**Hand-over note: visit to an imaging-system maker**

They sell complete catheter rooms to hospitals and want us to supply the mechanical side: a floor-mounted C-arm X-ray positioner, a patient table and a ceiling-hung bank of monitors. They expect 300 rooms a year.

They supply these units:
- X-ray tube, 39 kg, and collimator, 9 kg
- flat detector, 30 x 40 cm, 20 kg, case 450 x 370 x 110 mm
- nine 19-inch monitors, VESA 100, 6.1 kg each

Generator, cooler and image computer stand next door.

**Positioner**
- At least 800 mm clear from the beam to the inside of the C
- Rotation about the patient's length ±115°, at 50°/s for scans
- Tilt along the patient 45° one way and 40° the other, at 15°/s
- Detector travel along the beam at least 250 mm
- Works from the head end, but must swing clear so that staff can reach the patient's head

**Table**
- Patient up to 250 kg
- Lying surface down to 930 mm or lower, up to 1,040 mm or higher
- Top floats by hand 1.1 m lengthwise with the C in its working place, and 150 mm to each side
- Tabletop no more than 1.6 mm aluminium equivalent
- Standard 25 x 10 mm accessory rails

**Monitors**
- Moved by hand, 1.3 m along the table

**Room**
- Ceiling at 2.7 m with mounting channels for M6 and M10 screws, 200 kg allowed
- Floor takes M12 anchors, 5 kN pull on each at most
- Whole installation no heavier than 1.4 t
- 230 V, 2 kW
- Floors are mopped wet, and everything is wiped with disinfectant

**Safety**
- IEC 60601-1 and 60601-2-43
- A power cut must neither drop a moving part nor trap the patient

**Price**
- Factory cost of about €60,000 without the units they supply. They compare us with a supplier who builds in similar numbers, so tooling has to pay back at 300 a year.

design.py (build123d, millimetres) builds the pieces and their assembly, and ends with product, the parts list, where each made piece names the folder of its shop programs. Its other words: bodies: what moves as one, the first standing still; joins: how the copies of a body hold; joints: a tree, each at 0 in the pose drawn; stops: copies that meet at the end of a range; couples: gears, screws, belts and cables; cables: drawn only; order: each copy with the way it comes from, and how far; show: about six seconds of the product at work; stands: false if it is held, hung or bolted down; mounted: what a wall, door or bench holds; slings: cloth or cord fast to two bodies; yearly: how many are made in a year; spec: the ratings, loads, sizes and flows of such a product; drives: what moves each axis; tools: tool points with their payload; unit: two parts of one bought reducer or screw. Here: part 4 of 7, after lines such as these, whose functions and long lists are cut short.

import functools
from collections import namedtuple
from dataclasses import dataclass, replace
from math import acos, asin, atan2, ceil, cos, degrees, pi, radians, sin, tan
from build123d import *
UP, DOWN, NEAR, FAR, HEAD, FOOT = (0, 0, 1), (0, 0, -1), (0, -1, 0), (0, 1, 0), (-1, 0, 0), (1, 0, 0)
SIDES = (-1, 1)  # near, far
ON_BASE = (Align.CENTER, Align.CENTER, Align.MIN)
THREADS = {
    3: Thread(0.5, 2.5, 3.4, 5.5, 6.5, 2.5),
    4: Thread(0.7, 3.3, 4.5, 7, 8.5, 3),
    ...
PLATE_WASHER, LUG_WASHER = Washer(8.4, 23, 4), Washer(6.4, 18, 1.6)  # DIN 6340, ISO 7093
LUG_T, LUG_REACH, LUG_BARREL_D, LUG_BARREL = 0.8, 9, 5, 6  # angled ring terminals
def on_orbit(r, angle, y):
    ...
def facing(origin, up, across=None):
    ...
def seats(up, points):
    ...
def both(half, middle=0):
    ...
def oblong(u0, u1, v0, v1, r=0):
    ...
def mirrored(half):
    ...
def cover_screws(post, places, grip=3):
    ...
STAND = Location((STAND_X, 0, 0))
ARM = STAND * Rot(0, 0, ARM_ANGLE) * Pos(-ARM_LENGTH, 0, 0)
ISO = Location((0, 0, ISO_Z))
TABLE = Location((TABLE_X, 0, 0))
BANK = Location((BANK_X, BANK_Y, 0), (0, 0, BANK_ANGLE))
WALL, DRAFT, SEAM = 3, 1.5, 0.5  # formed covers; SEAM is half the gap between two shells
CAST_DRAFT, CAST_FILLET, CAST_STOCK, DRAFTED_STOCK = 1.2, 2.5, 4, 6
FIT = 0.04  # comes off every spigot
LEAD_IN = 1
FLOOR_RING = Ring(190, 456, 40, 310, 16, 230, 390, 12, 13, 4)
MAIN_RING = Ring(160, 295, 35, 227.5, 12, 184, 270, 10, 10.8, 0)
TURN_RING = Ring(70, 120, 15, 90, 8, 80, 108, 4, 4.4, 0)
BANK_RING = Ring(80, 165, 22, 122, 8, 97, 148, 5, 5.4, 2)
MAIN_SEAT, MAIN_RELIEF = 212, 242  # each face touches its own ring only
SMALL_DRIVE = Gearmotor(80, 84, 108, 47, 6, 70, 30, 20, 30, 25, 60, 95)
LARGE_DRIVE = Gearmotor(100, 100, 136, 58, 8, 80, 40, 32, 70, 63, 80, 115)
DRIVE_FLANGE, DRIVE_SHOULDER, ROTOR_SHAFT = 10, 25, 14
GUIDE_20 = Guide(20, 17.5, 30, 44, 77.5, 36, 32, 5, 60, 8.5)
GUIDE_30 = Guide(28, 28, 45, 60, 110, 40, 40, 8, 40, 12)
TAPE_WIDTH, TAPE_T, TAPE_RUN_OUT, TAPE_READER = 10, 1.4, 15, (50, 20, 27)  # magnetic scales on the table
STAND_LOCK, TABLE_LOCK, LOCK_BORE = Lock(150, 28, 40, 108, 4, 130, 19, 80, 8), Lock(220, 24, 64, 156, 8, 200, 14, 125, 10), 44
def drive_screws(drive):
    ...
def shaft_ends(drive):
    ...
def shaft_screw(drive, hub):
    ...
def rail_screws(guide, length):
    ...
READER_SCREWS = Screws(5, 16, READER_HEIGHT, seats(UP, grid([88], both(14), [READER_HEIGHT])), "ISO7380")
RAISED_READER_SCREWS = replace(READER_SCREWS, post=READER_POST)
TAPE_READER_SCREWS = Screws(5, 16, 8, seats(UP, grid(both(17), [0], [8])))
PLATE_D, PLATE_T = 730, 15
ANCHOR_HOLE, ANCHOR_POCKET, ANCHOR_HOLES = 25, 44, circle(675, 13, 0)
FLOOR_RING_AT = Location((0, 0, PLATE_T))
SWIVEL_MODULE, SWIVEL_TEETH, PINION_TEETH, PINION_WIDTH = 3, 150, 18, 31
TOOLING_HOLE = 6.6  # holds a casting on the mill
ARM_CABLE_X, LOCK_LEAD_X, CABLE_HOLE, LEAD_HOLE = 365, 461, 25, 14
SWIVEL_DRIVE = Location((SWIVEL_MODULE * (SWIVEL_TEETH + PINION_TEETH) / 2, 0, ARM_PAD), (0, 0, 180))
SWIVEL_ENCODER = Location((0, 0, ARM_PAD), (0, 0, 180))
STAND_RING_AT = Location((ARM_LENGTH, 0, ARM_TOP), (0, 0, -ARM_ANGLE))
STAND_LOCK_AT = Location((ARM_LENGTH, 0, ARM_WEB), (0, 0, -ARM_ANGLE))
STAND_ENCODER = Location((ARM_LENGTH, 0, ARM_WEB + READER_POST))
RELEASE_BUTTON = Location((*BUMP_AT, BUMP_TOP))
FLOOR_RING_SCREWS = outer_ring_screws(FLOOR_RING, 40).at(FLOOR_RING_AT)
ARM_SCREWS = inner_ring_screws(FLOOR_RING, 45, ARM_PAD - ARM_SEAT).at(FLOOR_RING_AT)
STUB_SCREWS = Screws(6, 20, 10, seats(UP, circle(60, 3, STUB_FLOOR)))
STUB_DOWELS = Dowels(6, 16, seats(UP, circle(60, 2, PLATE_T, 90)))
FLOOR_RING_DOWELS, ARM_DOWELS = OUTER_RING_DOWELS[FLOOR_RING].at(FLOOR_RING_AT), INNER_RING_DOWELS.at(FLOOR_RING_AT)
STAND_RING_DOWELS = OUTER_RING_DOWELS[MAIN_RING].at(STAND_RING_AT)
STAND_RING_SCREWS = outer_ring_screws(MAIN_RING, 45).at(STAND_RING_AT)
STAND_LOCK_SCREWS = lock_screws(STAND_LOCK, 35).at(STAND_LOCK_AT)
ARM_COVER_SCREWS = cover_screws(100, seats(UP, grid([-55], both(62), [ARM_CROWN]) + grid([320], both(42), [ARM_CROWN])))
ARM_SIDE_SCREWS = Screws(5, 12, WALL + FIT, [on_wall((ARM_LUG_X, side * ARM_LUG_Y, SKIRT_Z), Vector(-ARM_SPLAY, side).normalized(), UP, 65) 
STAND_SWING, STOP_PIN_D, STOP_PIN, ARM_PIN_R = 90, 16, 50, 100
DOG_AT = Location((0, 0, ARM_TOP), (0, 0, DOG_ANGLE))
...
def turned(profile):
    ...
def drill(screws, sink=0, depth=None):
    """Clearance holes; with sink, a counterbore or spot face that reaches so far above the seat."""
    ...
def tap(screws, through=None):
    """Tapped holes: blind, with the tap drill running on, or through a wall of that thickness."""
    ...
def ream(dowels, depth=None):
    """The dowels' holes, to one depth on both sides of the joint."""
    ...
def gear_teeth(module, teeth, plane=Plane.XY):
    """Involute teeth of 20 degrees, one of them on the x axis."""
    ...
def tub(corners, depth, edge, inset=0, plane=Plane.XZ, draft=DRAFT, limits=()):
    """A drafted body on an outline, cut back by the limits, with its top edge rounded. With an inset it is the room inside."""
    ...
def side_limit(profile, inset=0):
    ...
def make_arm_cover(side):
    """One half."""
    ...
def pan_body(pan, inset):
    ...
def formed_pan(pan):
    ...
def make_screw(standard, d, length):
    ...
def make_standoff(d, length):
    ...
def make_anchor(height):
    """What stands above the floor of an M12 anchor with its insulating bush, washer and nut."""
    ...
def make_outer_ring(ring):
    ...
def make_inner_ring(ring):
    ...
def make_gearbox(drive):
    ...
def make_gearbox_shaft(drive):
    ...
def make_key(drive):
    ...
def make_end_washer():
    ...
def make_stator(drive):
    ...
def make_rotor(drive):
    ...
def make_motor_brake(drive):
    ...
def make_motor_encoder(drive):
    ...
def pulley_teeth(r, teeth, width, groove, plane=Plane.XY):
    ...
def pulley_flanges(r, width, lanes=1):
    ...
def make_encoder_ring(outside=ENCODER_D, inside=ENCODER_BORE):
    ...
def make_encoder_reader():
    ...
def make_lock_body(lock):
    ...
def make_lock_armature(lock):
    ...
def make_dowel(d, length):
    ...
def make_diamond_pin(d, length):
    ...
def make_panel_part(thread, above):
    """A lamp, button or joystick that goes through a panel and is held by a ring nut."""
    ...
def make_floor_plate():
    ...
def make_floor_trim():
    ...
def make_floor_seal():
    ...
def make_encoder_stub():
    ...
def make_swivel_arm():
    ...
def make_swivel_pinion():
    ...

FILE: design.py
def make_lift_brake_disc():
    with BuildPart() as rotor:
        disc(40, 14, 20)
        bore(8 + FIT, 14, 20)
        block((SCREW_FLAT + FIT / 2, 5), both(4), (14, 20))
    return rotor.part


def make_lift_pulley():
    with BuildPart() as pulley:
        pulley_teeth(LIFT_PULLEY_R, 18, LIFT_PULLEY_WIDTH, 1.5)
        pulley_flanges(LIFT_PULLEY_R + 2, LIFT_PULLEY_WIDTH)
        bore(8, 0, LIFT_PULLEY_WIDTH)
    return pulley.part


@functools.cache
def lift_slide_casting():
    back, low, high = Plane.YZ.offset(SLIDE_X - CAST_STOCK), SLIDE_FOOT - DRAFTED_STOCK, RAIL_PLATE_Z[1]
    with BuildPart() as casting:
        add(tub(oblong(*both(SLIDE_CAST_HALF), low, high, 6), 240, 0, 0, back, CAST_DRAFT, [side_limit(SLIDE_PROFILE)]))
        add(tub(oblong(*both(SLIDE_CAST_HALF - SLIDE_RIB), 500, 1200, 20), 220, 6, 0, Plane((SLIDE_X + SLIDE_T + 220, 0, 0), x_dir=NEAR, z_dir=HEAD), CAST_DRAFT), mode=Mode.SUBTRACT)
    return casting.part


def make_lift_slide():
    with BuildPart() as slide:
        add(lift_slide_casting())
        split(bisect_by=Plane.YZ.offset(SLIDE_X))
        split(bisect_by=level(SLIDE_FOOT))
        drill(LIFT_BLOCK_SCREWS, sink=3)
        drill(NUT_BLOCK_SCREWS.at(NUT_AT), sink=3)
        tap(SLIDE_FOOT_SCREWS.at(DETECTOR_TURN))
        tap(SLIDE_STRIP_SCREWS)
    return slide.part


# ---------------------------------------------------------------- axis 6


def make_turn_plate():
    with BuildPart() as plate:
        extrude(outline(TURN_PLATE, plane=level(TURN_UNDER)), TURN_PLATE_T)
        bore(TURN_RING.race + 7, TURN_UNDER, TURN_TOP)
        bore(TURN_PILOT, -TURN_PLATE_T, 0, TURN_MOTOR_AT)
        for seat in TURN_BASE_SCREWS.seats:
            bore(11, 0, TURN_TOP, seat)  # the driver's way to the gear's screws
        drill(TURN_MOTOR_SCREWS.at(TURN_MOTOR_AT), sink=TURN_PLATE_T)
        drill(HOUSING_SCREWS.at(HOUSING_AT))
        drill(SLIDE_FOOT_SCREWS, sink=8)
        tap(TURN_RING_SCREWS, through=TURN_PLATE_T)
        tap(COLLIMATOR_SCREWS, through=TURN_PLATE_T)
        tap(COLLIMATOR_COVER_SCREWS, through=TURN_PLATE_T)
        tap(TURN_EDGE_SCREWS)
    return plate.part


def make_turn_gear():
    with BuildPart() as gear:
        extrude(gear_teeth(TURN_MODULE, TURN_TEETH), TURN_FACE)
        turned([(0, TURN_FACE), *TURN_HUB_PROFILE, (0, TURN_SPIGOT_TOP)])
        bore(TURN_BORE, 0, TURN_TOP)
        drill(TURN_GEAR_SCREWS, sink=9)
        drill(TURN_BASE_SCREWS)
    return gear.part


def make_turn_pinion():
    with BuildPart() as pinion:
        extrude(gear_teeth(TURN_MODULE, TURN_PINION_TEETH), TURN_PINION_FACE)
        turned([(0, TURN_PINION_FACE), *TURN_PINION_HUB, (0, TURN_PINION_LENGTH)])
        bore(TURN_SHAFT_D, 0, TURN_PINION_LENGTH)
        bore(4, 0, 11, facing((0, 0, TURN_SET_Z), FOOT))
    return pinion.part


def make_pinion_housing():
    with BuildPart() as housing:
        extrude(outline(PINION_HOUSING), HOUSING_HEIGHT)
        disc(TURN_PILOT - FIT, HOUSING_HEIGHT, HOUSING_HEIGHT + HOUSING_SPIGOT)
        bore(PINION_BEARING[1][1], 0, PINION_BEARING_WIDTH)
        bore(HOUSING_BORE, 0, HOUSING_HEIGHT - HOUSING_ROOF)
        bore(HOUSING_NECK, 0, HOUSING_HEIGHT + HOUSING_SPIGOT)
        bore(HOUSING_KEY_HOLE, 0, HOUSING_BORE, facing((0, 0, TURN_SET_Z - PINION_SHOULDER), HEAD))  # the way to the pinion's set screw
        tap(HOUSING_SCREWS)
    return housing.part


def make_pinion_bearing_ring(inside, outside):
    with BuildPart() as ring:
        disc(outside, 0, PINION_BEARING_WIDTH)
        bore(inside, 0, PINION_BEARING_WIDTH)
    return ring.part


def make_set_screw():
    with BuildPart() as screw:
        disc(4, -6, 0)
    return screw.part


def make_turn_motor():
    with BuildPart() as motor:
        turned([(0, -2), (TURN_PILOT - FIT, -2), (TURN_PILOT - FIT, 0), (TURN_MOTOR_D, 0), (TURN_MOTOR_D, 50), (38, 50), (38, TURN_MOTOR_LENGTH, 2), (0, TURN_MOTOR_LENGTH)])
        bore(TURN_SHAFT_D + FIT, -2, 30)
        bore(21, 14, 22)
        tap(TURN_MOTOR_SCREWS)
    return motor.part


def make_turn_motor_shaft():
    with BuildPart() as shaft:
        disc(TURN_SHAFT_D, -TURN_SHAFT, 29)
        disc(20, 14 + FIT, 22 - FIT)
        block((TURN_SHAFT_D / 2 - 0.5, TURN_SHAFT_D), both(4), (-TURN_SHAFT, -20), Mode.SUBTRACT)  # flat for the set screw
    return shaft.part


def make_collimator():
    with BuildPart() as collimator:
        extrude(outline(oblong(*both(60), *both(105), 10), plane=level(TURN_TOP)), 112)
        with Locations((0, 0, TURN_TOP)):
            Box(*DOSE_CHAMBER, align=ON_BASE)
        for x, y, _ in (seat.position for seat in COLLIMATOR_SCREWS.seats):  # feet
            extrude(outline(oblong(*both(15, 0.9 * x), *both(9, y), 6), plane=level(TURN_TOP)), COLLIMATOR_SCREWS.grip)
        bore(TURN_BORE + 30, TURN_TOP, TURN_TOP + 30)
        drill(COLLIMATOR_SCREWS)
    return collimator.part


def make_detector_plate():
    with BuildPart() as plate:
        extrude(outline(oblong(*both(190), *both(150), 20)), -DETECTOR_PLATE_T)
        for side in SIDES:
            extrude(outline(oblong(*both(35, side * 125), *both(100), 15)), -DETECTOR_PLATE_T, mode=Mode.SUBTRACT)
        bore(TURN_BORE, -DETECTOR_PLATE_T, 0)
        drill(PANEL_SCREWS, sink=8)
        tap(TURN_BASE_SCREWS, through=DETECTOR_PLATE_T)
        tap(DETECTOR_SHELL_SCREWS, through=DETECTOR_PLATE_T)
    return plate.part


def make_flat_detector():
    length, width, height = PANEL_SIZE
    with BuildPart() as detector:
        extrude(outline(oblong(*both(length / 2), *both(width / 2), 25), plane=level(-DETECTOR_PLATE_T)), -height)
        tap(PANEL_SCREWS)
    return detector.part


# ---------------------------------------------------------------- table


@functools.cache
def table_foot_casting():
    with BuildPart() as casting:
        extrude(outline(TABLE_FOOT), FOOT_EDGE, taper=2)
        loft([outline(TABLE_FOOT, FOOT_EDGE * tan(radians(2)), level(FOOT_EDGE)), outline(TABLE_FOOT, 22, level(FOOT_TOP - 4))], ruled=True)
        boss(MAIN_RING.outer / 2 + 3, FOOT_EDGE, FOOT_TOP + CAST_STOCK)
        fillet(inside_corners(casting.part), CAST_FILLET)
    return casting.part


def make_table_foot():
    with BuildPart() as foot:
        add(table_foot_casting())
        split(bisect_by=level(FOOT_TOP), keep=Keep.BOTTOM)
        bore(MAIN_RELIEF, FOOT_TOP - FOOT_RELIEF, FOOT_TOP)
        bore(TABLE_LOCK.d, 0, TABLE_LOCK.height, TABLE_LOCK_AT)
        bore(LOCK_BORE, 0, FOOT_TOP)
        for spot in FOOT_ANCHORS:
            bore(ANCHOR_HOLE, 0, FOOT_TOP, Pos(spot))
            bore(ANCHOR_POCKET, PLATE_T, FOOT_TOP, Pos(spot))
        for spot in FOOT_TOOLING:
            bore(TOOLING_HOLE, 0, FOOT_TOP, Pos(spot))
        bore(STOP_PIN_D, -STOP_PIN_Z, STOP_PIN, STOP_PINS[2])
        ream(TABLE_RING_DOWELS)
        tap(TABLE_RING_SCREWS)
        tap(TABLE_LOCK_SCREWS, through=TABLE_LOCK_AT.position.Z)
    return foot.part


def make_ring_shim():
    with BuildPart() as shim:
        disc(MAIN_SEAT, FOOT_TOP + MAIN_RING.width, BASE_Z + SKIM)
        bore(MAIN_RING.bore, FOOT_TOP, BASE_TOP)
        drill(BASE_SCREWS)
    return shim.part


def make_column_base():
    with BuildPart() as base:
        extrude(outline(BASE_OUTLINE, plane=level(BASE_Z)), BASE_T)
        bore(LOCK_BORE, BASE_Z, BASE_TOP)
        bore(LEAD_HOLE, 0, BASE_T, BASE_LEAD)
        for pin in STOP_PINS[:2]:
            bore(STOP_PIN_D, 0, STOP_PIN, pin)
        for side in SIDES:
            extrude(outline(oblong(RAM_X + SKIM - GUIDE_30.rail_height, RAM_BACK, side * RAM_SHOULDER, side * RAM_HALF, 1), -3, level(BASE_Z)), BASE_T, mode=Mode.SUBTRACT)
        with BuildSketch(level(BASE_Z)):  # bearing seat
            Circle(BASE_SEAT[1] / 2)
            Circle(BASE_SEAT[0] / 2, mode=Mode.SUBTRACT)
        extrude(amount=SKIM, mode=Mode.SUBTRACT)
        drill(BASE_SCREWS)
        drill(BASE_LOCK_SCREWS)
        tap(ACTUATOR_SCREWS.at(ACTUATOR_AT), through=BASE_T)
        tap(TAPE_READER_SCREWS.at(SWIVEL_READER))
        tap(CASING_SCREWS)
        tap(CASING_BACK_SCREWS)
    return base.part

def guide_tooling():
    for place in seats(HEAD, GUIDE_TOOLING):
        bore(TOOLING_HOLE, 0, -COLUMN_X, place)


def make_column():
    back = Plane.YZ.offset(COLUMN_BACK)
    with BuildPart() as column:
        extrude(outline(oblong(*both(COLUMN_HALF), BASE_TOP, COLUMN_TOP), plane=back), -GUIDE_PLATE_T)
        for seat in COLUMN_SEATS:
            extrude(outline(seat, plane=back), -SKIM, mode=Mode.SUBTRACT)
        guide_tooling()
        drill(RAM_BLOCK_SCREWS, sink=10)
    return column.part


def make_ram():
    with BuildPart() as ram:
        extrude(outline(mirrored(RAM_HALF_OUTLINE), plane=Plane((RAM_X, 0, 0), x_dir=UP, z_dir=FOOT)), GUIDE_PLATE_T)
        for side in SIDES:
            block((RAM_X, RAM_X + SKIM), (side * RAM_SHOULDER, side * RAM_HALF), (RAM_FOOT, HEAD_SEAT), Mode.SUBTRACT)
        guide_tooling()
        tap(RAM_RAIL_SCREWS, through=GUIDE_PLATE_T)
    return ram.part


def make_gusset(corners):
    with BuildPart() as gusset:
        extrude(outline(corners, plane=Plane.XZ), GUSSET_T / 2, both=True)
    return gusset.part


def make_ram_cap():
    with BuildPart() as cap:
        extrude(outline(oblong(RAM_BACK, 180, *both(RAM_HALF), 4), plane=level(RAM_Z[1])), RAM_CAP_T)
        drill(ROD_SCREWS.at(ACTUATOR_AT))
        tap(HEAD_SCREWS, through=RAM_CAP_T)
    return cap.part


def make_actuator_case():
    with BuildPart() as case:
        extrude(outline(oblong(*both(35), *both(65), 6)), 12)
        disc(66, 0, ACTUATOR_TUBE)
        extrude(outline(oblong(-105, 0, *both(34), 20), plane=level(30)), 50)  # gearbox
        disc(64, 80, 240, Pos(-70, 0))  # motor, brake and encoder
        bore(45 + FIT, 36, ACTUATOR_TUBE)
        drill(ACTUATOR_SCREWS)
    return case.part


def make_actuator_rod():
    top = RAM_Z[1] - BASE_TOP
    with BuildPart() as rod:
        disc(45, top - ACTUATOR_ROD, top)
        tap(ROD_SCREWS)
    return rod.part


@functools.cache
def table_head_casting():
    top = HEAD_TOP + CAST_STOCK
    with BuildPart() as casting:
        extrude(outline(HEAD_OUTLINE, plane=Plane((0, 0, top), x_dir=FOOT, z_dir=DOWN)), top - HEAD_RIM, taper=CAST_DRAFT)
        add(tub(HEAD_OUTLINE, HEAD_SEAT + 3 - HEAD_RIM + HEAD_WALL, HEAD_WALL + 6, HEAD_WALL, level(HEAD_RIM), 2), mode=Mode.SUBTRACT)
        extrude(outline(HEAD_PAD, plane=Plane((0, 0, HEAD_SEAT + 3), x_dir=FOOT, z_dir=DOWN)), 3 + CAST_STOCK, taper=5)
        add(side_limit(HEAD_ARCH), mode=Mode.SUBTRACT)
        fillet(inside_corners(casting.part), CAST_FILLET)
    return casting.part


def make_table_head():
    with BuildPart() as head:
        add(table_head_casting())
        split(bisect_by=level(HEAD_TOP), keep=Keep.BOTTOM)
        extrude(outline(HEAD_PAD, -1, level(HEAD_SEAT)), -CAST_STOCK, mode=Mode.SUBTRACT)
        for spot in HEAD_TOOLING:
            bore(TOOLING_HOLE, 0, HEAD_TOP - HEAD_SEAT, Pos(spot))
        drill(HEAD_SCREWS)
        drill(ROD_SCREWS.at(ACTUATOR_AT))
        drill(CROSS_BLOCK_SCREWS, sink=HEAD_TOP - HEAD_SEAT - CROSS_BLOCK_SCREWS.grip)
        tap(STOP_POST_SCREWS.at(STOP_POST_AT), through=HEAD_TOP - HEAD_SEAT)
    return head.part


def make_saddle_deck():
    with BuildPart() as deck:
        extrude(outline(oblong(*DECK_X, *both(DECK_HALF), 8), plane=level(DECK_Z)), DECK_T)
        for window in DECK_WINDOWS:
            extrude(outline(window, plane=level(DECK_Z)), DECK_T, mode=Mode.SUBTRACT)
        for x in CROSS_BAR_X:
            block(both(CROSS_SEAT_HALF, x), both(DECK_HALF), (DECK_Z, DECK_Z + SKIM), Mode.SUBTRACT)
        for lead in (DECK_LEAD, BRAKE_LEAD):
            bore(DECK_GROMMET.hole, 0, DECK_T, lead)
        for seat in HEAD_SCREWS.seats[:2]:
            bore(THREADS[HEAD_SCREWS.d].counterbore, 0, DECK_TOP - HEAD_TOP, seat)  # the way in for the head's screws
        tap(TAPE_READER_SCREWS.at(CROSS_READER), through=DECK_T)
        for screws in (ROLLER_BAR_SCREWS.at(*ROLLER_BARS), CROSS_BRAKE_SCREWS.at(CROSS_BRAKE_AT)):
            drill(screws)
        for screws in (CROSS_RAIL_SCREWS, UPPER_BOX_SCREWS, GUARD_SCREWS, TABLE_MODULE_SCREWS, BOARD_SCREWS.at(TABLE_BOARD), CROSS_BAR_SCREWS.at(*CROSS_BARS), DECK_EARTH):
            tap(screws, through=DECK_T)
    return deck.part


def make_roller_bar():
    with BuildPart() as bar:
        Box(DECK_X[1] - DECK_X[0], BAR_T, BAR_HEIGHT, align=ON_BASE)
        drill(SLIDER_SCREWS.at(ROLLER_BARS[1].inverse() * TRACKS[1]))
        tap(ROLLER_BAR_SCREWS)
        tap(STOP_BAR_SCREWS.at(*STOP_BARS).at(ROLLER_BARS[1].inverse()))
        tap(CROSS_BUMPERS.at(ROLLER_BARS[1].inverse()), through=BAR_T)
    return bar.part


def make_stop_bar():
    with BuildPart() as bar:
        Box(BAR_T, 2 * (BAR_Y - 1), BAR_HEIGHT, align=ON_BASE)
        drill(STOP_BAR_SCREWS)
        tap(LONG_BUMPERS, through=BAR_T)
    return bar.part


def make_cross_bar():
    with BuildPart() as bar:
        Box(CROSS_BAR[0], 2 * (BAR_Y - BAR_T) - 1, CROSS_BAR[1], align=ON_BASE)
        drill(CROSS_BAR_SCREWS)
        drill(FLOAT_BRAKE_SCREWS.at(*FLOAT_BRAKES).at(CROSS_BARS[1].inverse()), sink=CROSS_BAR[1] - FLOAT_BRAKE_SCREWS.grip)
        tap(LONG_READER_SCREWS.at(CROSS_BARS[1].inverse()))
    return bar.part


def slider_section(play=0):
    (plain, over_balls), top = TRACK_SLIDER, TRACK[0] - TRACK_WEB
    half = [(0, plain / 2), (3, plain / 2), (6.5, over_balls / 2), (10, plain / 2), (top, plain / 2)]
    return outline(mirrored(sharp(half)), -play, Plane((0, 0, 0), x_dir=UP, z_dir=FOOT))


def make_float_slider():
    with BuildPart() as slider:
        extrude(slider_section(), DECK_X[1] - DECK_MIDDLE, both=True)
        tap(SLIDER_SCREWS, through=TRACK[0])
        drill(TRACK_SCREWS, sink=TRACK[0])  # the way in for the rail's screws
    return slider.part


def make_float_rail():
    with BuildPart() as rail:
        block(both(DECK_X[1] - DECK_MIDDLE), both(TRACK[1] / 2), (1, TRACK[0]))
        extrude(slider_section(0.02), DECK_X[1] - DECK_MIDDLE, both=True, mode=Mode.SUBTRACT)
        drill(TRACK_SCREWS, sink=TRACK_WEB)
    return rail.part


@functools.cache
def make_tape_reader():
    with BuildPart() as reader:
        Box(*TAPE_READER, align=ON_BASE)
        drill(TAPE_READER_SCREWS, sink=TAPE_READER[2])
    return reader.part


def make_tape(travel):
    with BuildPart() as tape:
        Box(2 * (travel + TAPE_RUN_OUT), TAPE_WIDTH, TAPE_T, align=ON_BASE)
    return tape.part


def make_swivel_tape():
    with BuildPart() as tape:
        disc(MAIN_RING.outer + 2 * TAPE_T, 0, TAPE_WIDTH)
        bore(MAIN_RING.outer + FIT, 0, TAPE_WIDTH)
    return tape.part


def tee(foot, web, height):
    Box(*foot, align=ON_BASE)
    Box(web, foot[1], height, align=ON_BASE)


def make_stop_lug():
    with BuildPart() as lug:
        tee(LUG_FOOT, LUG_WEB, LUG_DROP)
        tap(LUG_SCREWS.at(LUG_AT.inverse()), through=LUG_FOOT[2])
    return lug.part


def make_stop_post():
    with BuildPart() as post:
        tee(STOP_POST_FOOT, STOP_POST_WEB, STOP_POST_HEIGHT)
        bore(THREADS[ROD_SCREWS.d].counterbore, 0, ROD_SCREWS.d + 1, STOP_POST_AT.inverse() * ACTUATOR_AT * ROD_SCREWS.seats[0])  # it sits over the rod screw's head
        drill(STOP_POST_SCREWS, sink=STOP_POST_FOOT[2])
    return post.part


def make_float_brake(d, height, screws):
    with BuildPart() as brake:
        disc(d, 0, height)
        tap(screws)
    return brake.part


def make_brake_strip(d, height, travel):
    with BuildPart() as strip:
        block(both(travel + d / 2), both(d / 2), (height, height + BRAKE_STRIP_T))
    return strip.part


def make_side_beam():
    with BuildPart() as beam:
        with BuildSketch(Plane.YZ):
            add(outline(sharp(BEAM_SECTION)))
            add(outline(sharp(BEAM_HOLLOW)), mode=Mode.SUBTRACT)
        extrude(amount=DECK_X[1] - DECK_MIDDLE, both=True)
        tap(BEAM_TOP_SCREWS, through=12)
        tap(SIDE_RAIL_SCREWS)
        tap(TRACK_SCREWS.at(TRACK_AT))
        tap(END_PLATE_SCREWS.at(*(place.inverse() for place in BEAMS)))
    return beam.part


def make_tabletop():
    with BuildPart() as top:
        extrude(outline(TABLETOP, plane=level(TOP_Z)), TOP_T)
        drill(BEAM_TOP_SCREWS.at(*BEAMS), sink=10)
        extrude(outline(SPINE, plane=level(TOP_FACE)), SPINE_T)
        drill(LUG_SCREWS)
        for seat in LUG_SCREWS.seats:
            bore(LUG_WASHER.d + 2, -LUG_WASHER.t, TOP_T + SPINE_T, seat)
    return top.part


def make_foot_board():
    with BuildPart() as board:
        extrude(outline(FOOT_BOARD, plane=level(TOP_Z)), TOP_T)
        drill(BEAM_TOP_SCREWS.at(*BEAMS), sink=10)
        tap(FOOT_RAIL_SCREWS)
    return board.part


def pad_body(half, inset):
    return tub(mirrored(half), PAD_T, PAD_EDGE, inset, Plane.XY, draft=0)


def pad_seat(pocket, skin=0):
    """The room under a pad for the tabletop's spine."""
    with BuildPart() as seat:
        extrude(outline(pocket, -PAD_PLAY - skin), SPINE_T + skin)
    return seat.part


def make_pad(half, pocket):
    with BuildPart() as pad:
        add(pad_body(half, PAD_SKIN))
        add(pad_seat(pocket, PAD_SKIN), mode=Mode.SUBTRACT)
        split(bisect_by=level(PAD_SKIN))
    return pad.part


def make_pad_cover(half, pocket):
    with BuildPart() as cover:
        add(pad_body(half, 0))
        add(pad_body(half, PAD_SKIN), mode=Mode.SUBTRACT)
        add(pad_seat(pocket), mode=Mode.SUBTRACT)
    return cover.part


def make_pad_liner(half, pocket):
    with BuildPart() as liner:
        extrude(outline(mirrored(half)), PAD_SKIN)
        add(pad_seat(pocket, PAD_SKIN))
        add(pad_seat(pocket), mode=Mode.SUBTRACT)
        add(pad_body(half, PAD_SKIN), mode=Mode.INTERSECT)
    return liner.part


def make_side_rail():
    with BuildPart() as rail:
        Box(SIDE_RAIL_X[1] - SIDE_RAIL_X[0], *RAIL_SECTION)
        drill(SIDE_RAIL_SCREWS.at(SIDE_RAILS[1].inverse() * BEAMS[1]))
        tap(CONSOLE_TRAY_SCREWS.at(SIDE_RAILS[0].inverse()), through=RAIL_SECTION[0])
    return rail.part


def make_foot_rail():
    with BuildPart() as rail:
        Box(RAIL_SECTION[0], 2 * FOOT_RAIL_HALF, RAIL_SECTION[1], align=ON_BASE)
        drill(FOOT_RAIL_SCREWS.at(Pos(-FOOT_RAIL_X, 0, -TOP_FACE - FOOT_POST)))
    return rail.part


def make_spacer(length):
    with BuildPart() as spacer:
        disc(16, 0, length)
        bore(6.4, 0, length)
    return spacer.part


def make_end_plate():
    with BuildPart() as plate:
        extrude(outline(END_PLATE, plane=Plane.XZ), END_PLATE_T)
        extrude(outline(END_RECESS, plane=flank(-END_PLATE_T)), -END_RECESS_DEPTH, mode=Mode.SUBTRACT)
        drill(END_PLATE_SCREWS.at(END_PLATES[0].inverse()))
    return plate.part


def make_casing():
    with BuildPart() as casing:
        extrude(folded(CASING_LINE, CASING_T, level(CASING_Z[0])), CASING_Z[1] - CASING_Z[0], dir=UP)
        block((CASING_REAR + CASING_T, 400), both(300), (0, CASING_STEP - CASING_T), Mode.SUBTRACT)
        block((CASING_TAB, 400), both(300), (0, CASING_HEM), Mode.SUBTRACT)
        drill(CASING_SCREWS)
    return casing.part


def make_casing_back():
    with BuildPart() as back:
        extrude(folded(CASING_BACK_LINE, CASING_T, Plane.XZ), CASING_HALF - CASING_T - 0.5, both=True)
        bore(HOSE_GROMMET.hole, -5, 1, TABLE_OUTLET)
        drill(CASING_BACK_SCREWS)
    return back.part


def make_bellows():
    low, steps, plan = CASING_Z[1], 2 * BELLOWS_FOLDS, mirrored(sharp(BELLOWS_HALF))
    with BuildPart() as bellows:
        for skin, mode in ((0, Mode.ADD), (2, Mode.SUBTRACT)):
            loft([outline(plan, skin + BELLOWS_DEPTH * (k % 2), level(low + k * (HEAD_RIM - low - 2) / steps)) for k in range(steps + 1)], ruled=True, mode=mode)
        for z, thickness, opening in ((low, BELLOWS_CUFF, outline(mirrored(sharp(BELLOWS_CUFF_HALF)))), (HEAD_RIM, 2, outline(plan, BELLOWS_NECK + 2))):
            with BuildSketch(level(z)):  # end frames
                add(outline(plan, -1))
                add(opening, mode=Mode.SUBTRACT)
            extrude(amount=-thickness)
        for skin, mode in ((0, Mode.ADD), (2, Mode.SUBTRACT)):
            extrude(outline(plan, BELLOWS_NECK + skin, level(HEAD_RIM)), HEAD_SEAT - HEAD_RIM - 6, mode=mode)
    return bellows.part


def make_upper_box():
    with BuildPart() as box:
        formed_pan(UPPER_PAN)
        drill(cover_screws(0, seats(UP, BOX_SPOTS)).at(Pos(0, 0, UPPER_PAN.depth)))
        for inlet in (CONSOLE_INLET, BRAKE_INLET):
            bore(LEAD_HOLE, -5, 1, inlet)
        for vent in BOX_VENTS:
            add(side_limit(vent), mode=Mode.SUBTRACT)
        bore(C_PORT, UPPER_PAN.depth - 5, UPPER_PAN.depth, Pos(BOX_PORT_X, 0))
    return box.part


@functools.cache
def lower_box_body(inset):
    with BuildPart() as body:
        for pan in (LOWER_PAN, LOWER_PAN_REAR):
            add(pan_body(pan, inset))
    return body.part


def make_lower_box():
    with BuildPart() as box:
        add(lower_box_body(0))
        add(lower_box_body(WALL), mode=Mode.SUBTRACT)
        drill(cover_screws(0, seats(UP, BOX_SPOTS)).at(Pos(0, 0, LOWER_PAN.depth)))
        bore(HOSE_GROMMET.hole, -5, 1, BOX_HOSE)
    return box.part


def make_hose_guard():
    cheek = [(GUARD_X[0], DECK_Z + 5, 0), (GUARD_X[0], DECK_Z - GUARD_DROP, 6), (GUARD_X[1], DECK_Z - GUARD_DROP, 120), (GUARD_X[1], DECK_Z + 5, 0)]
    with BuildPart() as guard:
        extrude(folded(GUARD_LINE, GUARD_T, Plane.YZ), 600, dir=FOOT)
        add(side_limit(cheek), mode=Mode.INTERSECT)
        drill(GUARD_SCREWS)
    return guard.part


def make_console_tray():
    with BuildPart() as tray:
        extrude(folded(CONSOLE_TRAY_LINE, CONSOLE_TRAY_T, Plane.YZ.offset(CONSOLE_TRAY_X[0])), CONSOLE_TRAY_X[1] - CONSOLE_TRAY_X[0], dir=FOOT)
        for console in CONSOLES:
            bore(CORD_GROMMET.hole, -CONSOLE_TRAY_T, 0, console * Pos(*CONSOLE_OUTLET))
        drill(CONSOLE_TRAY_SCREWS)
        drill(TOP_EARTH)
        bore(13, 0, CONSOLE_TRAY_T, SIDE_RAIL_SCREWS.at(BEAMS[0]).seats[2])
        tap(CONSOLE_SCREWS.at(*CONSOLES), through=CONSOLE_TRAY_T)
    return tray.part


def make_console(pan, at, controls, keys=()):
    with BuildPart() as console:
        formed_pan(pan)
        for place in controls:
            bore(BUTTON_THREAD + 0.5, -5, 1, at.inverse() * place)
        for key in keys:
            bore(TAIL_HOLE, -5, 1, at.inverse() * key)
        drill(CONSOLE_SCREWS)
    return console.part


def make_joystick_console():
    return make_console(CONSOLE_PAN, CONSOLES[0], [KNOBS[0], *JOYSTICKS, *STOP_BUTTONS], CONSOLE_KEYS[:3])


def make_collimator_console():
    return make_console(SMALL_CONSOLE_PAN, CONSOLES[1], THUMB_STICKS, CONSOLE_KEYS[3:])


def make_panel_console():
    return make_console(CONSOLE_PAN, CONSOLES[2], [TOUCH_PANEL, KNOBS[1]])


# ---------------------------------------------------------------- monitor bank


def screen_outline(depth, inset=0):
    width, height, _ = MONITOR_SIZE
    return outline(oblong(*both(width / 2 - BEZEL), *both(height / 2 - BEZEL)), inset, level(depth))


def make_monitor():
    width, height, depth = MONITOR_SIZE
    face = oblong(*both(width / 2), *both(height / 2), 5)
    with BuildPart() as monitor:
        loft([outline(oblong(*both(width / 2 - 50), *both(height / 2 - 50), 5)), outline(face, plane=level(depth - 28))], ruled=True)
        extrude(outline(face, plane=level(depth)), -28)
        extrude(screen_outline(depth), -5, mode=Mode.SUBTRACT)
        with Locations(((width - BEZEL) / 2, height / 2 - 60, depth)), GridLocations(0, 16, 1, 4):
            Box(6, 12, 2)  # keys
        tap(VESA_SCREWS)
    return monitor.part


def make_screen():
    with BuildPart() as screen:
        extrude(screen_outline(MONITOR_SIZE[2] - 5, 1.5), 2)
    return screen.part


def make_vesa_plate():
    with BuildPart() as plate:
        extrude(outline(oblong(*both(VESA_PLATE / 2) * 2, 6)), -VESA_T)
        drill(VESA_SCREWS)
    return plate.part


def box_tube(size, length, wall=TUBE_WALL):
    section = oblong(*both(size[0] / 2), *both(size[1] / 2), 2 * wall)
    extrude(outline(section), length)
    extrude(outline(section, wall), length, mode=Mode.SUBTRACT)


def make_frame_tube(size, length):
    with BuildPart() as tube:
        box_tube(size, length)
    return tube.part


def make_bank_post():
    with BuildPart() as post:
        box_tube(POST_TUBE, POST_Z[1] - POST_Z[0], POST_WALL)
        tap(HANDLE_CLAMP_SCREWS.at(POST_AT.inverse() * HANDLE_CLAMP_AT), through=POST_WALL)
        bore(LEAD_HOLE, -POST_WALL - 2, 1, POST_AT.inverse() * POST_LEAD)
    return post.part


def make_ceiling_plate():
    with BuildPart() as plate:
        extrude(outline(oblong(*both(CEILING_PLATE / 2) * 2, 15)), -CEILING_PLATE_T)
        bore(C_PORT, -CEILING_PLATE_T, 0)
        drill(CARRIAGE_SCREWS.at(CARRIAGE.inverse()))
        drill(BANK_RING_SCREWS)
        drill(MAST_STOP_SCREWS.at(*MAST_STOPS))
        tap(BANK_EARTH, through=CEILING_PLATE_T)
        tap(BUFFER_SCREWS.at(*STRIKERS), through=CEILING_PLATE_T)
    return plate.part


def make_ceiling_stop():
    with BuildPart() as stop:
        block((0, CEILING_ANGLE), both(CEILING_STOP_HALF), (0, CEILING_ANGLE_T))
        block((0, CEILING_ANGLE_T), both(CEILING_STOP_HALF), (0, CEILING_ANGLE))
        drill(CEILING_STOP_SCREWS)
        tap(CEILING_BUMPERS, through=CEILING_ANGLE_T)
    return stop.part


def make_mast_stop():
    with BuildPart() as stop:
        Box(*MAST_STOP, align=ON_BASE)
        tap(MAST_STOP_SCREWS)
    return stop.part


def make_mast_case():
    mouth, under, over = (z - MAST_TOP for z in MAST_Z)
    with BuildPart() as case:
        turned([(MAST_RAM + FIT, mouth), (MAST_D, mouth, 4), (MAST_D, -MAST_FLANGE), (BANK_RING.outer, -MAST_FLANGE), (BANK_RING.outer, 0), (MAST_RAM + FIT, 0)])
        block(both(MAST_LUG[0] / 2), (MAST_D / 2, MAST_LUG[1]), (-MAST_FLANGE, 0))
        bore(MAST_PISTON + FIT, under, over + BANK_LIFT)
        tap(MAST_SCREWS, through=MAST_FLANGE)
    return case.part


def make_mast_ram():
    foot, (_, under, over) = HANGER_Z[0], MAST_Z
    with BuildPart() as ram:
        turned([(MAST_BORE, foot), (MAST_RAM, foot, LEAD_IN), (MAST_RAM, under), (MAST_PISTON, under), (MAST_PISTON, over), (MAST_BORE, over)])
        tap(HANGER_FOOT_SCREWS)
    return ram.part


def make_hanger_foot():
    with BuildPart() as foot:
        extrude(outline(HANGER_FOOT, plane=level(HANGER_Z[0])), -HANGER_FOOT_T)
        bore(MAST_BORE, 0, HANGER_Z[0])
        drill(HANGER_FOOT_SCREWS)
    return foot.part


def make_monitor_shelf():
    with BuildPart() as shelf:
        extrude(folded(SHELF_LINE, SHELF_T, Plane.YZ), MONITOR_SIZE[0] / 2 + 10, both=True)
    return shelf.part


def make_handle():
    low, high = HANDLE_Z
    with BuildPart() as handle:
        with BuildLine(Plane.XZ) as path:
            FilletPolyline((-HANDLE_HALF, high), (-HANDLE_HALF, low), (HANDLE_HALF, low), (HANDLE_HALF, high), radius=HANDLE_BEND)
        with BuildSketch(Plane((-HANDLE_HALF, 0, high))):
            Circle(HANDLE_D / 2)
            Circle(HANDLE_D / 2 - HANDLE_WALL, mode=Mode.SUBTRACT)
        sweep(path=path.line)
    return handle.part

def make_handle_plug():
    with BuildPart() as plug:
        ribs = HANDLE_D - 2 * HANDLE_WALL + 0.6
        turned([(0, -12), (ribs, -12, LEAD_IN), (ribs, 0), (HANDLE_D, 0), (HANDLE_D, 5, 2), (0, 5)])
    return plug.part


def make_bank_edge():
    """It hugs the handle's underside and bends, and dips under the clamp and the post."""
    low, foot, end, drop = HANDLE_Z[0], POST_Z[0], HANDLE_Z[0] + HANDLE_BEND + 20, HANDLE_D / 2 + BANK_EDGE_T
    with BuildPart() as edge:
        with BuildLine(Plane.XZ) as path:
            FilletPolyline((-HANDLE_HALF, end), (-HANDLE_HALF, low), (HANDLE_HALF, low), (HANDLE_HALF, end), radius=HANDLE_BEND)
        with BuildSketch(Plane((-HANDLE_HALF, 0, end))):
            add(outline(mirrored([(-BANK_EDGE_LIP, BANK_EDGE_WIDTH / 2, 0), (-drop, BANK_EDGE_WIDTH / 2, 5)])))
            Circle((HANDLE_D + FIT) / 2, mode=Mode.SUBTRACT)
        sweep(path=path.line)
        block(both(100), both(BANK_EDGE_WIDTH / 2), (foot - BANK_EDGE_T, low - drop + 10))
        block(both(76), both(20), (foot, low), Mode.SUBTRACT)  # room for the clamp
        block(both(75), (POST_Y - HANDLE_CLAMP_DEPTH - HANDLE_Y, POST_Y + POST_TUBE[1] - HANDLE_Y), (foot - BANK_EDGE_T, foot))
    return edge.part


def make_handle_clamp():
    with BuildPart() as clamp:
        extrude(outline(HANDLE_CLAMP), HANDLE_CLAMP_DEPTH)
        extrude(outline(HANDLE_SLOT), HANDLE_SLOT_DEPTH, mode=Mode.SUBTRACT)
        drill(HANDLE_CLAMP_SCREWS, sink=20)
    return clamp.part


# ---------------------------------------------------------------- where the copies go

SWIVEL, ROTATION, ORBIT = ARM * SWIVEL_DRIVE, STAND * ROTATION_DRIVE, ISO * ORBIT_DRIVE
SWIVEL_OUTPUT = SWIVEL * Rot(0, 0, 180 / PINION_TEETH)
TURN_PHASE = Rot(0, 0, 180 + 180 / TURN_PINION_TEETH)
DETECTOR, COLLIMATOR = TURNTABLES
ENCODERS = [ARM * SWIVEL_ENCODER, ARM * STAND_ENCODER, STAND * ROTATION_ENCODER]
EARTH_POINTS, UNDER_LUG = [STAND * STAND_EARTH.seats[0], TABLE * DECK_EARTH.seats[0], CARRIAGE * BANK_EARTH.seats[0]], Pos(0, 0, -LUG_T)
MAIN_RINGS = [ARM * STAND_RING_AT, STAND * ROTATION_RING_AT, TABLE * TABLE_RING_AT]
LARGE_CUFFS = [STAND * STAND_CUFF, ISO * CARRIER_CUFF, ISO * LIFT_CUFF]
SMALL_CUFFS = [ISO * cuff for cuff in LOOP_CUFFS]
PANEL_PARTS = [ARM * RELEASE_BUTTON, *(TABLE * place for place in (*STOP_BUTTONS, *JOYSTICKS, *KNOBS, TOUCH_PANEL, *THUMB_STICKS))]
TRACK_ROLLERS = [ISO * facing((x, side * CHEEK_Y, z), (0, -side, 0), on_orbit(1, angle + 90, 0)) for side in SIDES for (x, z), angle in zip(ROLLER_SPOTS, ROLLER_ANGLES)]
IDLERS = [ISO * facing((x, side * CHEEK_Y, z), (0, -side, 0), on_orbit(apart, angle + 90, 0)) for side in SIDES for (x, z), angle, apart in zip(IDLER_SPOTS, IDLER_ANGLES, SIDES)]
OUTSIDE_CHEEK = Pos(0, 0, -CHEEK_T) * UPSIDE_DOWN
SIDE_PINS = [ISO * cheek * roller for cheek in CHEEKS for roller in SIDE_ROLLERS]
SIDE_SET_SCREWS = [pin * facing((side * (SIDE_PIN_HEAD / 2 + 6 - FIT / 2), 0, SIDE_SET_Z), (side, 0, 0)) for pin, side in zip(SIDE_PINS, (-1, -1, 1, 1))]
TURN_SET_SCREWS = [table * TURN_PINION_AT * TURN_PHASE * facing((TURN_SHAFT_D / 2 + 5.5, 0, TURN_SET_Z), FOOT) for table in TURNTABLES]
ORBIT_ENDS, MAST_HEAD = [ORBIT * end for end in shaft_ends(ORBIT_GEARMOTOR)], CARRIAGE * BANK_RING_AT
BUMPERS = LONG_BUMPERS.at(*STOP_BARS).at(TABLE).seats + CROSS_BUMPERS.at(TABLE).seats + CEILING_BUMPERS.at(*CEILING_STOPS).seats
UNDER_WALL = Pos(0, 0, -WALL)
UPPER_BOX_AT = TABLE * Pos(0, 0, UPPER_BOX_Z + UPPER_PAN.depth) * UPSIDE_DOWN
LOWER_BOX_AT = TABLE * Pos(0, 0, LOWER_BOX_Z + LOWER_PAN.depth) * UPSIDE_DOWN
HOSE_GROMMETS = [TABLE * TABLE_OUTLET, LOWER_BOX_AT * BOX_HOSE]
UNDER_TRAY = Pos(0, 0, -CONSOLE_TRAY_T) * UPSIDE_DOWN


def hub_end(width):
    return Pos(0, 0, -DRIVE_SHOULDER - width)


def turntable_screws(name, place, gear_side, plate_side):
    return {
        f"{name} ring screw": (plate_side, TURN_RING_SCREWS.at(place)),
        f"{name} motor screw": (plate_side, TURN_MOTOR_SCREWS.at(place * TURN_MOTOR_AT)),
        f"{name} housing screw": (plate_side, HOUSING_SCREWS.at(place * HOUSING_AT)),
        f"{name} gear screw": (gear_side, TURN_GEAR_SCREWS.at(place)),
        f"{name} base screw": (gear_side, TURN_BASE_SCREWS.at(place)),
    }


FASTENINGS = {  # name: the body that they belong to, and their pattern
    "Floor ring screw": ("ground", FLOOR_RING_SCREWS.at(ARM)),
    "Stub screw": ("ground", STUB_SCREWS.at(ARM)),
    "Arm screw": ("arm", ARM_SCREWS.at(ARM)),
    "Swivel reader screw": ("arm", READER_SCREWS.at(ENCODERS[0])),
    "Swivel drive screw": ("arm", drive_screws(SMALL_DRIVE).at(SWIVEL)),
    "Swivel pinion screw": ("swivel pinion", shaft_screw(SMALL_DRIVE, PINION_WIDTH).at(SWIVEL)),
    "Stand lock screw": ("arm", STAND_LOCK_SCREWS.at(ARM)),
    "Stand reader screw": ("arm", RAISED_READER_SCREWS.at(ENCODERS[1])),
    "Stand ring screw": ("arm", STAND_RING_SCREWS.at(ARM)),
    "Arm cover screw": ("arm", ARM_COVER_SCREWS.at(ARM)),
    "Arm side screw": ("arm", ARM_SIDE_SCREWS.at(ARM)),
    "Frame screw": ("stand", HUB_FRAME_SCREWS.at(STAND)),
    "Hub screw": ("stand", HUB_RING_SCREWS.at(STAND)),
    "Hub lock screw": ("stand", HUB_LOCK_SCREWS.at(STAND)),
    "Rotation ring screw": ("stand", ROTATION_RING_SCREWS.at(STAND)),
    "Rotation reader screw": ("stand", RAISED_READER_SCREWS.at(ENCODERS[2])),
    "Rotation drive screw": ("stand", drive_screws(LARGE_DRIVE).at(ROTATION)),
    "Rotation pulley screw": ("rotation pulley", shaft_screw(LARGE_DRIVE, PULLEY_WIDTH).at(ROTATION)),
    "Motor plate screw": ("stand", MOTOR_PLATE_SCREWS.at(ROTATION)),
    "Jack bar screw": ("stand", JACK_BAR_SCREWS.at(STAND * JACK_BAR_AT)),
    "Jack screw": ("stand", JACK_SCREWS.at(STAND * JACK_BAR_AT)),
    "Yoke screw": ("stand", YOKE_SCREWS.at(STAND)),
    "Stand module screw": ("stand", STAND_MODULE_SCREWS.at(STAND)),
    "Stand board screw": ("stand", BOARD_SCREWS.at(STAND * STAND_BOARD)),
    "Tray screw": ("stand", TRAY_SCREWS.at(STAND)),
    "Dog screw": ("stand", DOG_SCREWS.at(STAND * DOG_AT)),
    "Stand earth screw": ("stand", STAND_EARTH.at(STAND)),
    "Peg screw": ("stand", PEG_SCREWS.at(STAND * HOSE_PEG)),
    "Stand shell screw": ("stand", STAND_SHELL_SCREWS.at(STAND)),
    "Stand front screw": ("stand", STAND_FRONT_SCREWS.at(STAND)),
    "Carrier screw": ("carrier", CARRIER_SCREWS.at(STAND * SHAFT_AT)),
    "Wheel screw": ("carrier", WHEEL_SCREWS.at(STAND * WHEEL_AT)),
    "Orbit drive screw": ("carrier", drive_screws(SMALL_DRIVE).at(ORBIT)),
    "Orbit reader screw": ("carrier", ORBIT_READER_SCREWS.at(ORBIT * ORBIT_READER_AT)),
    "Orbit pulley screw": ("orbit pulley", shaft_screw(SMALL_DRIVE, ORBIT_PULLEY_WIDTH).at(*ORBIT_ENDS)),
    "Cheek screw": ("carrier", CHEEK_SCREWS.at(ISO)),
    "Finger guard screw": ("carrier", FINGER_GUARD_SCREWS.at(*FINGER_GUARDS).at(ISO)),
    "Carrier cover screw": ("carrier", CARRIER_COVER_SCREWS.at(ISO)),
    "Buffer screw": ("C", BUFFER_SCREWS.at(*STOP_BLOCKS).at(ISO)),
    "Bracket screw": ("C", C_END_SCREWS.at(*C_ENDS).at(ISO)),
    "Belt clamp screw": ("C", CLAMP_SCREWS.at(*CLAMPS).at(ISO)),
    "Tube screw": ("C", TUBE_SCREWS.at(ISO)),
    "Tube earth screw": ("C", TUBE_EARTH.at(ISO)),
    "Wedge bar screw": ("C", WEDGE_BAR_SCREWS.at(ISO * WEDGE_BAR_AT)),
    "Wedge screw": ("C", WEDGE_SCREWS.at(ISO)),
    "Tube shell screw": ("C", TUBE_SHELL_SCREWS.at(ISO)),
    "Nose screw": ("C", NOSE_SCREWS.at(ISO)),
    "Lift rail screw": ("C", rail_screws(GUIDE_20, LIFT_RAIL_LENGTH).at(*LIFT_RAILS).at(ISO)),
    "Belt guard screw": ("C", BELT_GUARD_SCREWS.at(ISO)),
    "Support screw": ("C", SUPPORT_SCREWS.at(*SUPPORTS).at(ISO)),
    "Lift motor screw": ("C", LIFT_MOTOR_SCREWS.at(ISO * LIFT_MOTOR_AT)),
    "Lift brake screw": ("C", LIFT_MOTOR_SCREWS.at(ISO * LIFT_BRAKE_AT)),
    "Motor shelf screw": ("C", MOTOR_SHELF_SCREWS.at(LIFT_MOTOR_AT, LIFT_BRAKE_AT).at(ISO)),
    "Rail plate screw": ("C", LIFT_BRACKET_SCREWS.at(ISO)),
    "Hood screw": ("C", HOOD_SCREWS.at(ISO)),
    "Lift shell screw": ("C", LIFT_SHELL_SCREWS.at(ISO)),
    "Ball nut screw": ("slide", NUT_SCREWS.at(ISO * NUT_AT)),
    "Nut block screw": ("slide", NUT_BLOCK_SCREWS.at(ISO * NUT_AT)),
    "Lift block screw": ("slide", LIFT_BLOCK_SCREWS.at(ISO)),
    "Slide foot screw": ("slide", SLIDE_FOOT_SCREWS.at(DETECTOR)),
    "Slide shell screw": ("slide", SLIDE_SHELL_SCREWS.at(ISO)),
    "Slide strip screw": ("slide", SLIDE_STRIP_SCREWS.at(ISO)),
    **turntable_screws("Detector", DETECTOR, "detector", "slide"),
    **turntable_screws("Collimator", COLLIMATOR, "C", "collimator"),
    "Panel screw": ("detector", PANEL_SCREWS.at(DETECTOR)),
    "Detector shell screw": ("detector", DETECTOR_SHELL_SCREWS.at(DETECTOR)),
    "Collimator screw": ("collimator", COLLIMATOR_SCREWS.at(COLLIMATOR)),
    "Collimator cover screw": ("collimator", COLLIMATOR_COVER_SCREWS.at(COLLIMATOR)),
    "Table lock screw": ("ground", TABLE_LOCK_SCREWS.at(TABLE)),
    "Table ring screw": ("ground", TABLE_RING_SCREWS.at(TABLE)),
    "Column screw": ("column", BASE_SCREWS.at(TABLE)),
    "Column lock screw": ("column", BASE_LOCK_SCREWS.at(TABLE)),
    "Table reader screw": ("column", TAPE_READER_SCREWS.at(TABLE * SWIVEL_READER)),
    "Actuator screw": ("column", ACTUATOR_SCREWS.at(TABLE * ACTUATOR_AT)),
    "Ram block screw": ("column", RAM_BLOCK_SCREWS.at(TABLE)),
    "Casing screw": ("column", CASING_SCREWS.at(TABLE)),
    "Casing back screw": ("column", CASING_BACK_SCREWS.at(TABLE)),
    "Ram rail screw": ("head", RAM_RAIL_SCREWS.at(TABLE)),
    "Head screw": ("head", HEAD_SCREWS.at(TABLE)),
    "Rod screw": ("head", ROD_SCREWS.at(TABLE * ACTUATOR_AT)),
    "Stop post screw": ("head", STOP_POST_SCREWS.at(TABLE * STOP_POST_AT)),
    "Cross block screw": ("head", CROSS_BLOCK_SCREWS.at(TABLE)),
    "Cross rail screw": ("saddle", CROSS_RAIL_SCREWS.at(TABLE)),
    "Roller bar screw": ("saddle", ROLLER_BAR_SCREWS.at(*ROLLER_BARS).at(TABLE)),
    "Stop bar screw": ("saddle", STOP_BAR_SCREWS.at(*STOP_BARS).at(TABLE)),
    "Float brake screw": ("saddle", FLOAT_BRAKE_SCREWS.at(*FLOAT_BRAKES).at(TABLE)),
    "Cross brake screw": ("saddle", CROSS_BRAKE_SCREWS.at(TABLE * CROSS_BRAKE_AT)),
    "Cross reader screw": ("saddle", TAPE_READER_SCREWS.at(TABLE * CROSS_READER)),
    "Long reader screw": ("saddle", LONG_READER_SCREWS.at(TABLE)),
    "Float slider screw": ("saddle", SLIDER_SCREWS.at(*TRACKS).at(TABLE)),
    "Cross bar screw": ("saddle", CROSS_BAR_SCREWS.at(*CROSS_BARS).at(TABLE)),
    "Deck earth screw": ("saddle", DECK_EARTH.at(TABLE)),
    "Top earth screw": ("top", TOP_EARTH.at(TABLE)),
    "Table module screw": ("saddle", TABLE_MODULE_SCREWS.at(TABLE)),
    "Table board screw": ("saddle", BOARD_SCREWS.at(TABLE * TABLE_BOARD)),
    "Lower box screw": ("saddle", LOWER_BOX_SCREWS.at(TABLE)),
    "Guard screw": ("saddle", GUARD_SCREWS.at(TABLE)),
    "Lug screw": ("top", LUG_SCREWS.at(TABLE)),
    "Float rail screw": ("top", TRACK_SCREWS.at(*TRACKS).at(TABLE)),
    "Tabletop screw": ("top", BEAM_TOP_SCREWS.at(*BEAMS).at(TABLE)),
    "Side rail screw": ("top", SIDE_RAIL_SCREWS.at(*BEAMS).at(TABLE)),
    "End plate screw": ("top", END_PLATE_SCREWS.at(TABLE)),
    "Foot rail screw": ("top", FOOT_RAIL_SCREWS.at(TABLE)),
    "Console tray screw": ("top", CONSOLE_TRAY_SCREWS.at(TABLE)),
    "Console screw": ("top", CONSOLE_SCREWS.at(*CONSOLES).at(TABLE)),
    "Carriage screw": ("carriage", CARRIAGE_SCREWS),
    "Ceiling stop screw": ("ground", CEILING_STOP_SCREWS.at(*CEILING_STOPS)),
    "Striker screw": ("carriage", BUFFER_SCREWS.at(*STRIKERS).at(CARRIAGE)),
    "Mast stop screw": ("carriage", MAST_STOP_SCREWS.at(*MAST_STOPS).at(CARRIAGE)),
    "Bank earth screw": ("carriage", BANK_EARTH.at(CARRIAGE)),
    "Bank ring screw": ("carriage", BANK_RING_SCREWS.at(CARRIAGE)),
    "Mast screw": ("mast", MAST_SCREWS.at(MAST_HEAD)),
    "Hanger foot screw": ("bank", HANGER_FOOT_SCREWS.at(BANK * MAST_AT)),
    "Handle clamp screw": ("bank", HANDLE_CLAMP_SCREWS.at(BANK * HANDLE_CLAMP_AT)),
    "Monitor screw": ("bank", VESA_SCREWS.at(*MONITORS).at(BANK)),
}
STANDOFFS = {name.replace("screw", "standoff"): entry for name, entry in FASTENINGS.items() if entry[1].post}
STANDOFFS["Upper box standoff"] = ("saddle", UPPER_BOX_SCREWS.at(TABLE))

DOWELS = {  # name: the body that they belong to, their pattern, and the piece that they are pressed into
    "Floor ring dowel": ("ground", FLOOR_RING_DOWELS.at(ARM), "Floor plate-1"),
    "Stub dowel": ("ground", STUB_DOWELS.at(ARM).round_pins(), "Floor plate-1"),
    "Stub diamond dowel": ("ground", STUB_DOWELS.at(ARM).diamond_pins(), "Floor plate-1"),
    "Arm dowel": ("arm", ARM_DOWELS.at(ARM), "Swivel arm-1"),
    "Stand ring dowel": ("arm", STAND_RING_DOWELS.at(ARM), "Swivel arm-1"),
    "Rotation ring dowel": ("stand", ROTATION_RING_DOWELS.at(STAND), "Stand frame-1"),
    "Cheek dowel": ("carrier", CHEEK_DOWELS.at(ISO).round_pins(), "Carrier body-1"),
    "Cheek diamond dowel": ("carrier", CHEEK_DOWELS.at(ISO).diamond_pins(), "Carrier body-1"),
    "Bracket dowel": ("C", C_END_DOWELS.at(*C_ENDS).at(ISO).round_pins(), "C profile-1"),
    "Bracket diamond dowel": ("C", C_END_DOWELS.at(*C_ENDS).at(ISO).diamond_pins(), "C profile-1"),
    "Table ring dowel": ("ground", TABLE_RING_DOWELS.at(TABLE), "Table foot-1"),
}


def screws(name):
    pattern = FASTENINGS[name + " screw"][1]
    return [seat * make_screw(pattern.standard, pattern.d, pattern.length) for seat in pattern.seats]


def standoffs(name):
    pattern = STANDOFFS[name + " standoff"][1]
    return [mouth * make_standoff(pattern.d, pattern.post) for mouth in pattern.mouths]


def dowels(name):
    pattern = DOWELS[name + " dowel"][1]
    make_pin = make_diamond_pin if pattern.relieved else make_dowel
    return placed(make_pin(pattern.d, pattern.length), pattern.seats, then=Pos(0, 0, -pattern.length / 2))


def placed(piece, places, frame=Location(), then=Location()):
    return [frame * place * then * piece for place in places]


if __name__ == "__main__":
    assembly = Compound(children=[
        ARM * make_floor_plate(),  # Floor plate-1
        *placed(make_anchor(PLATE_T), [ARM * Pos(spot) for spot in ANCHOR_HOLES[::2]] + [TABLE * Pos(spot) for spot in FOOT_ANCHORS]),  # Floor anchor
        ARM * make_floor_trim(),  # Floor trim-1
        ARM * make_floor_seal(),  # Floor seal-1
        ARM * FLOOR_RING_AT * make_outer_ring(FLOOR_RING),  # Slewing ring gear-1
        ARM * FLOOR_RING_AT * make_inner_ring(FLOOR_RING),  # Slewing inner ring-1
        ARM * make_encoder_stub(),  # Encoder stub-1
        *placed(make_encoder_ring(), ENCODERS),  # Encoder ring
        *placed(make_encoder_reader(), ENCODERS),  # Encoder reader
        ARM * make_swivel_arm(),  # Swivel arm-1
        SWIVEL * make_gearbox(SMALL_DRIVE),  # Swivel gearbox-1
        SWIVEL_OUTPUT * make_gearbox_shaft(SMALL_DRIVE),  # Swivel output shaft-1
        SWIVEL * make_stator(SMALL_DRIVE),  # Swivel stator-1
        SWIVEL * make_rotor(SMALL_DRIVE),  # Swivel rotor-1
        SWIVEL * make_motor_brake(SMALL_DRIVE),  # Swivel brake-1
        SWIVEL * make_motor_encoder(SMALL_DRIVE),  # Swivel motor encoder-1
        *placed(make_key(SMALL_DRIVE), [SWIVEL_OUTPUT, *ORBIT_ENDS]),  # Short key
        SWIVEL_OUTPUT * hub_end(PINION_WIDTH) * make_swivel_pinion(),  # Swivel pinion-1
        *placed(make_end_washer(), [SWIVEL * hub_end(PINION_WIDTH), ROTATION * hub_end(PULLEY_WIDTH), *(end * hub_end(ORBIT_PULLEY_WIDTH) for end in ORBIT_ENDS)]),  # End washer
        ARM * make_arm_cover(-1),  # Arm cover-1
        ARM * make_arm_cover(1),  # Arm side cover-1
        ARM * RELEASE_BUTTON * make_panel_part(BUTTON_THREAD, FOOT_BUTTON),  # Release button-1
        ARM * STAND_LOCK_AT * make_lock_body(STAND_LOCK),  # Lock body-1
        ARM * STAND_LOCK_AT * make_lock_armature(STAND_LOCK),  # Lock armature-1
        *placed(make_outer_ring(MAIN_RING), MAIN_RINGS),  # Main bearing outer ring
        *placed(make_inner_ring(MAIN_RING), MAIN_RINGS),  # Main bearing inner ring
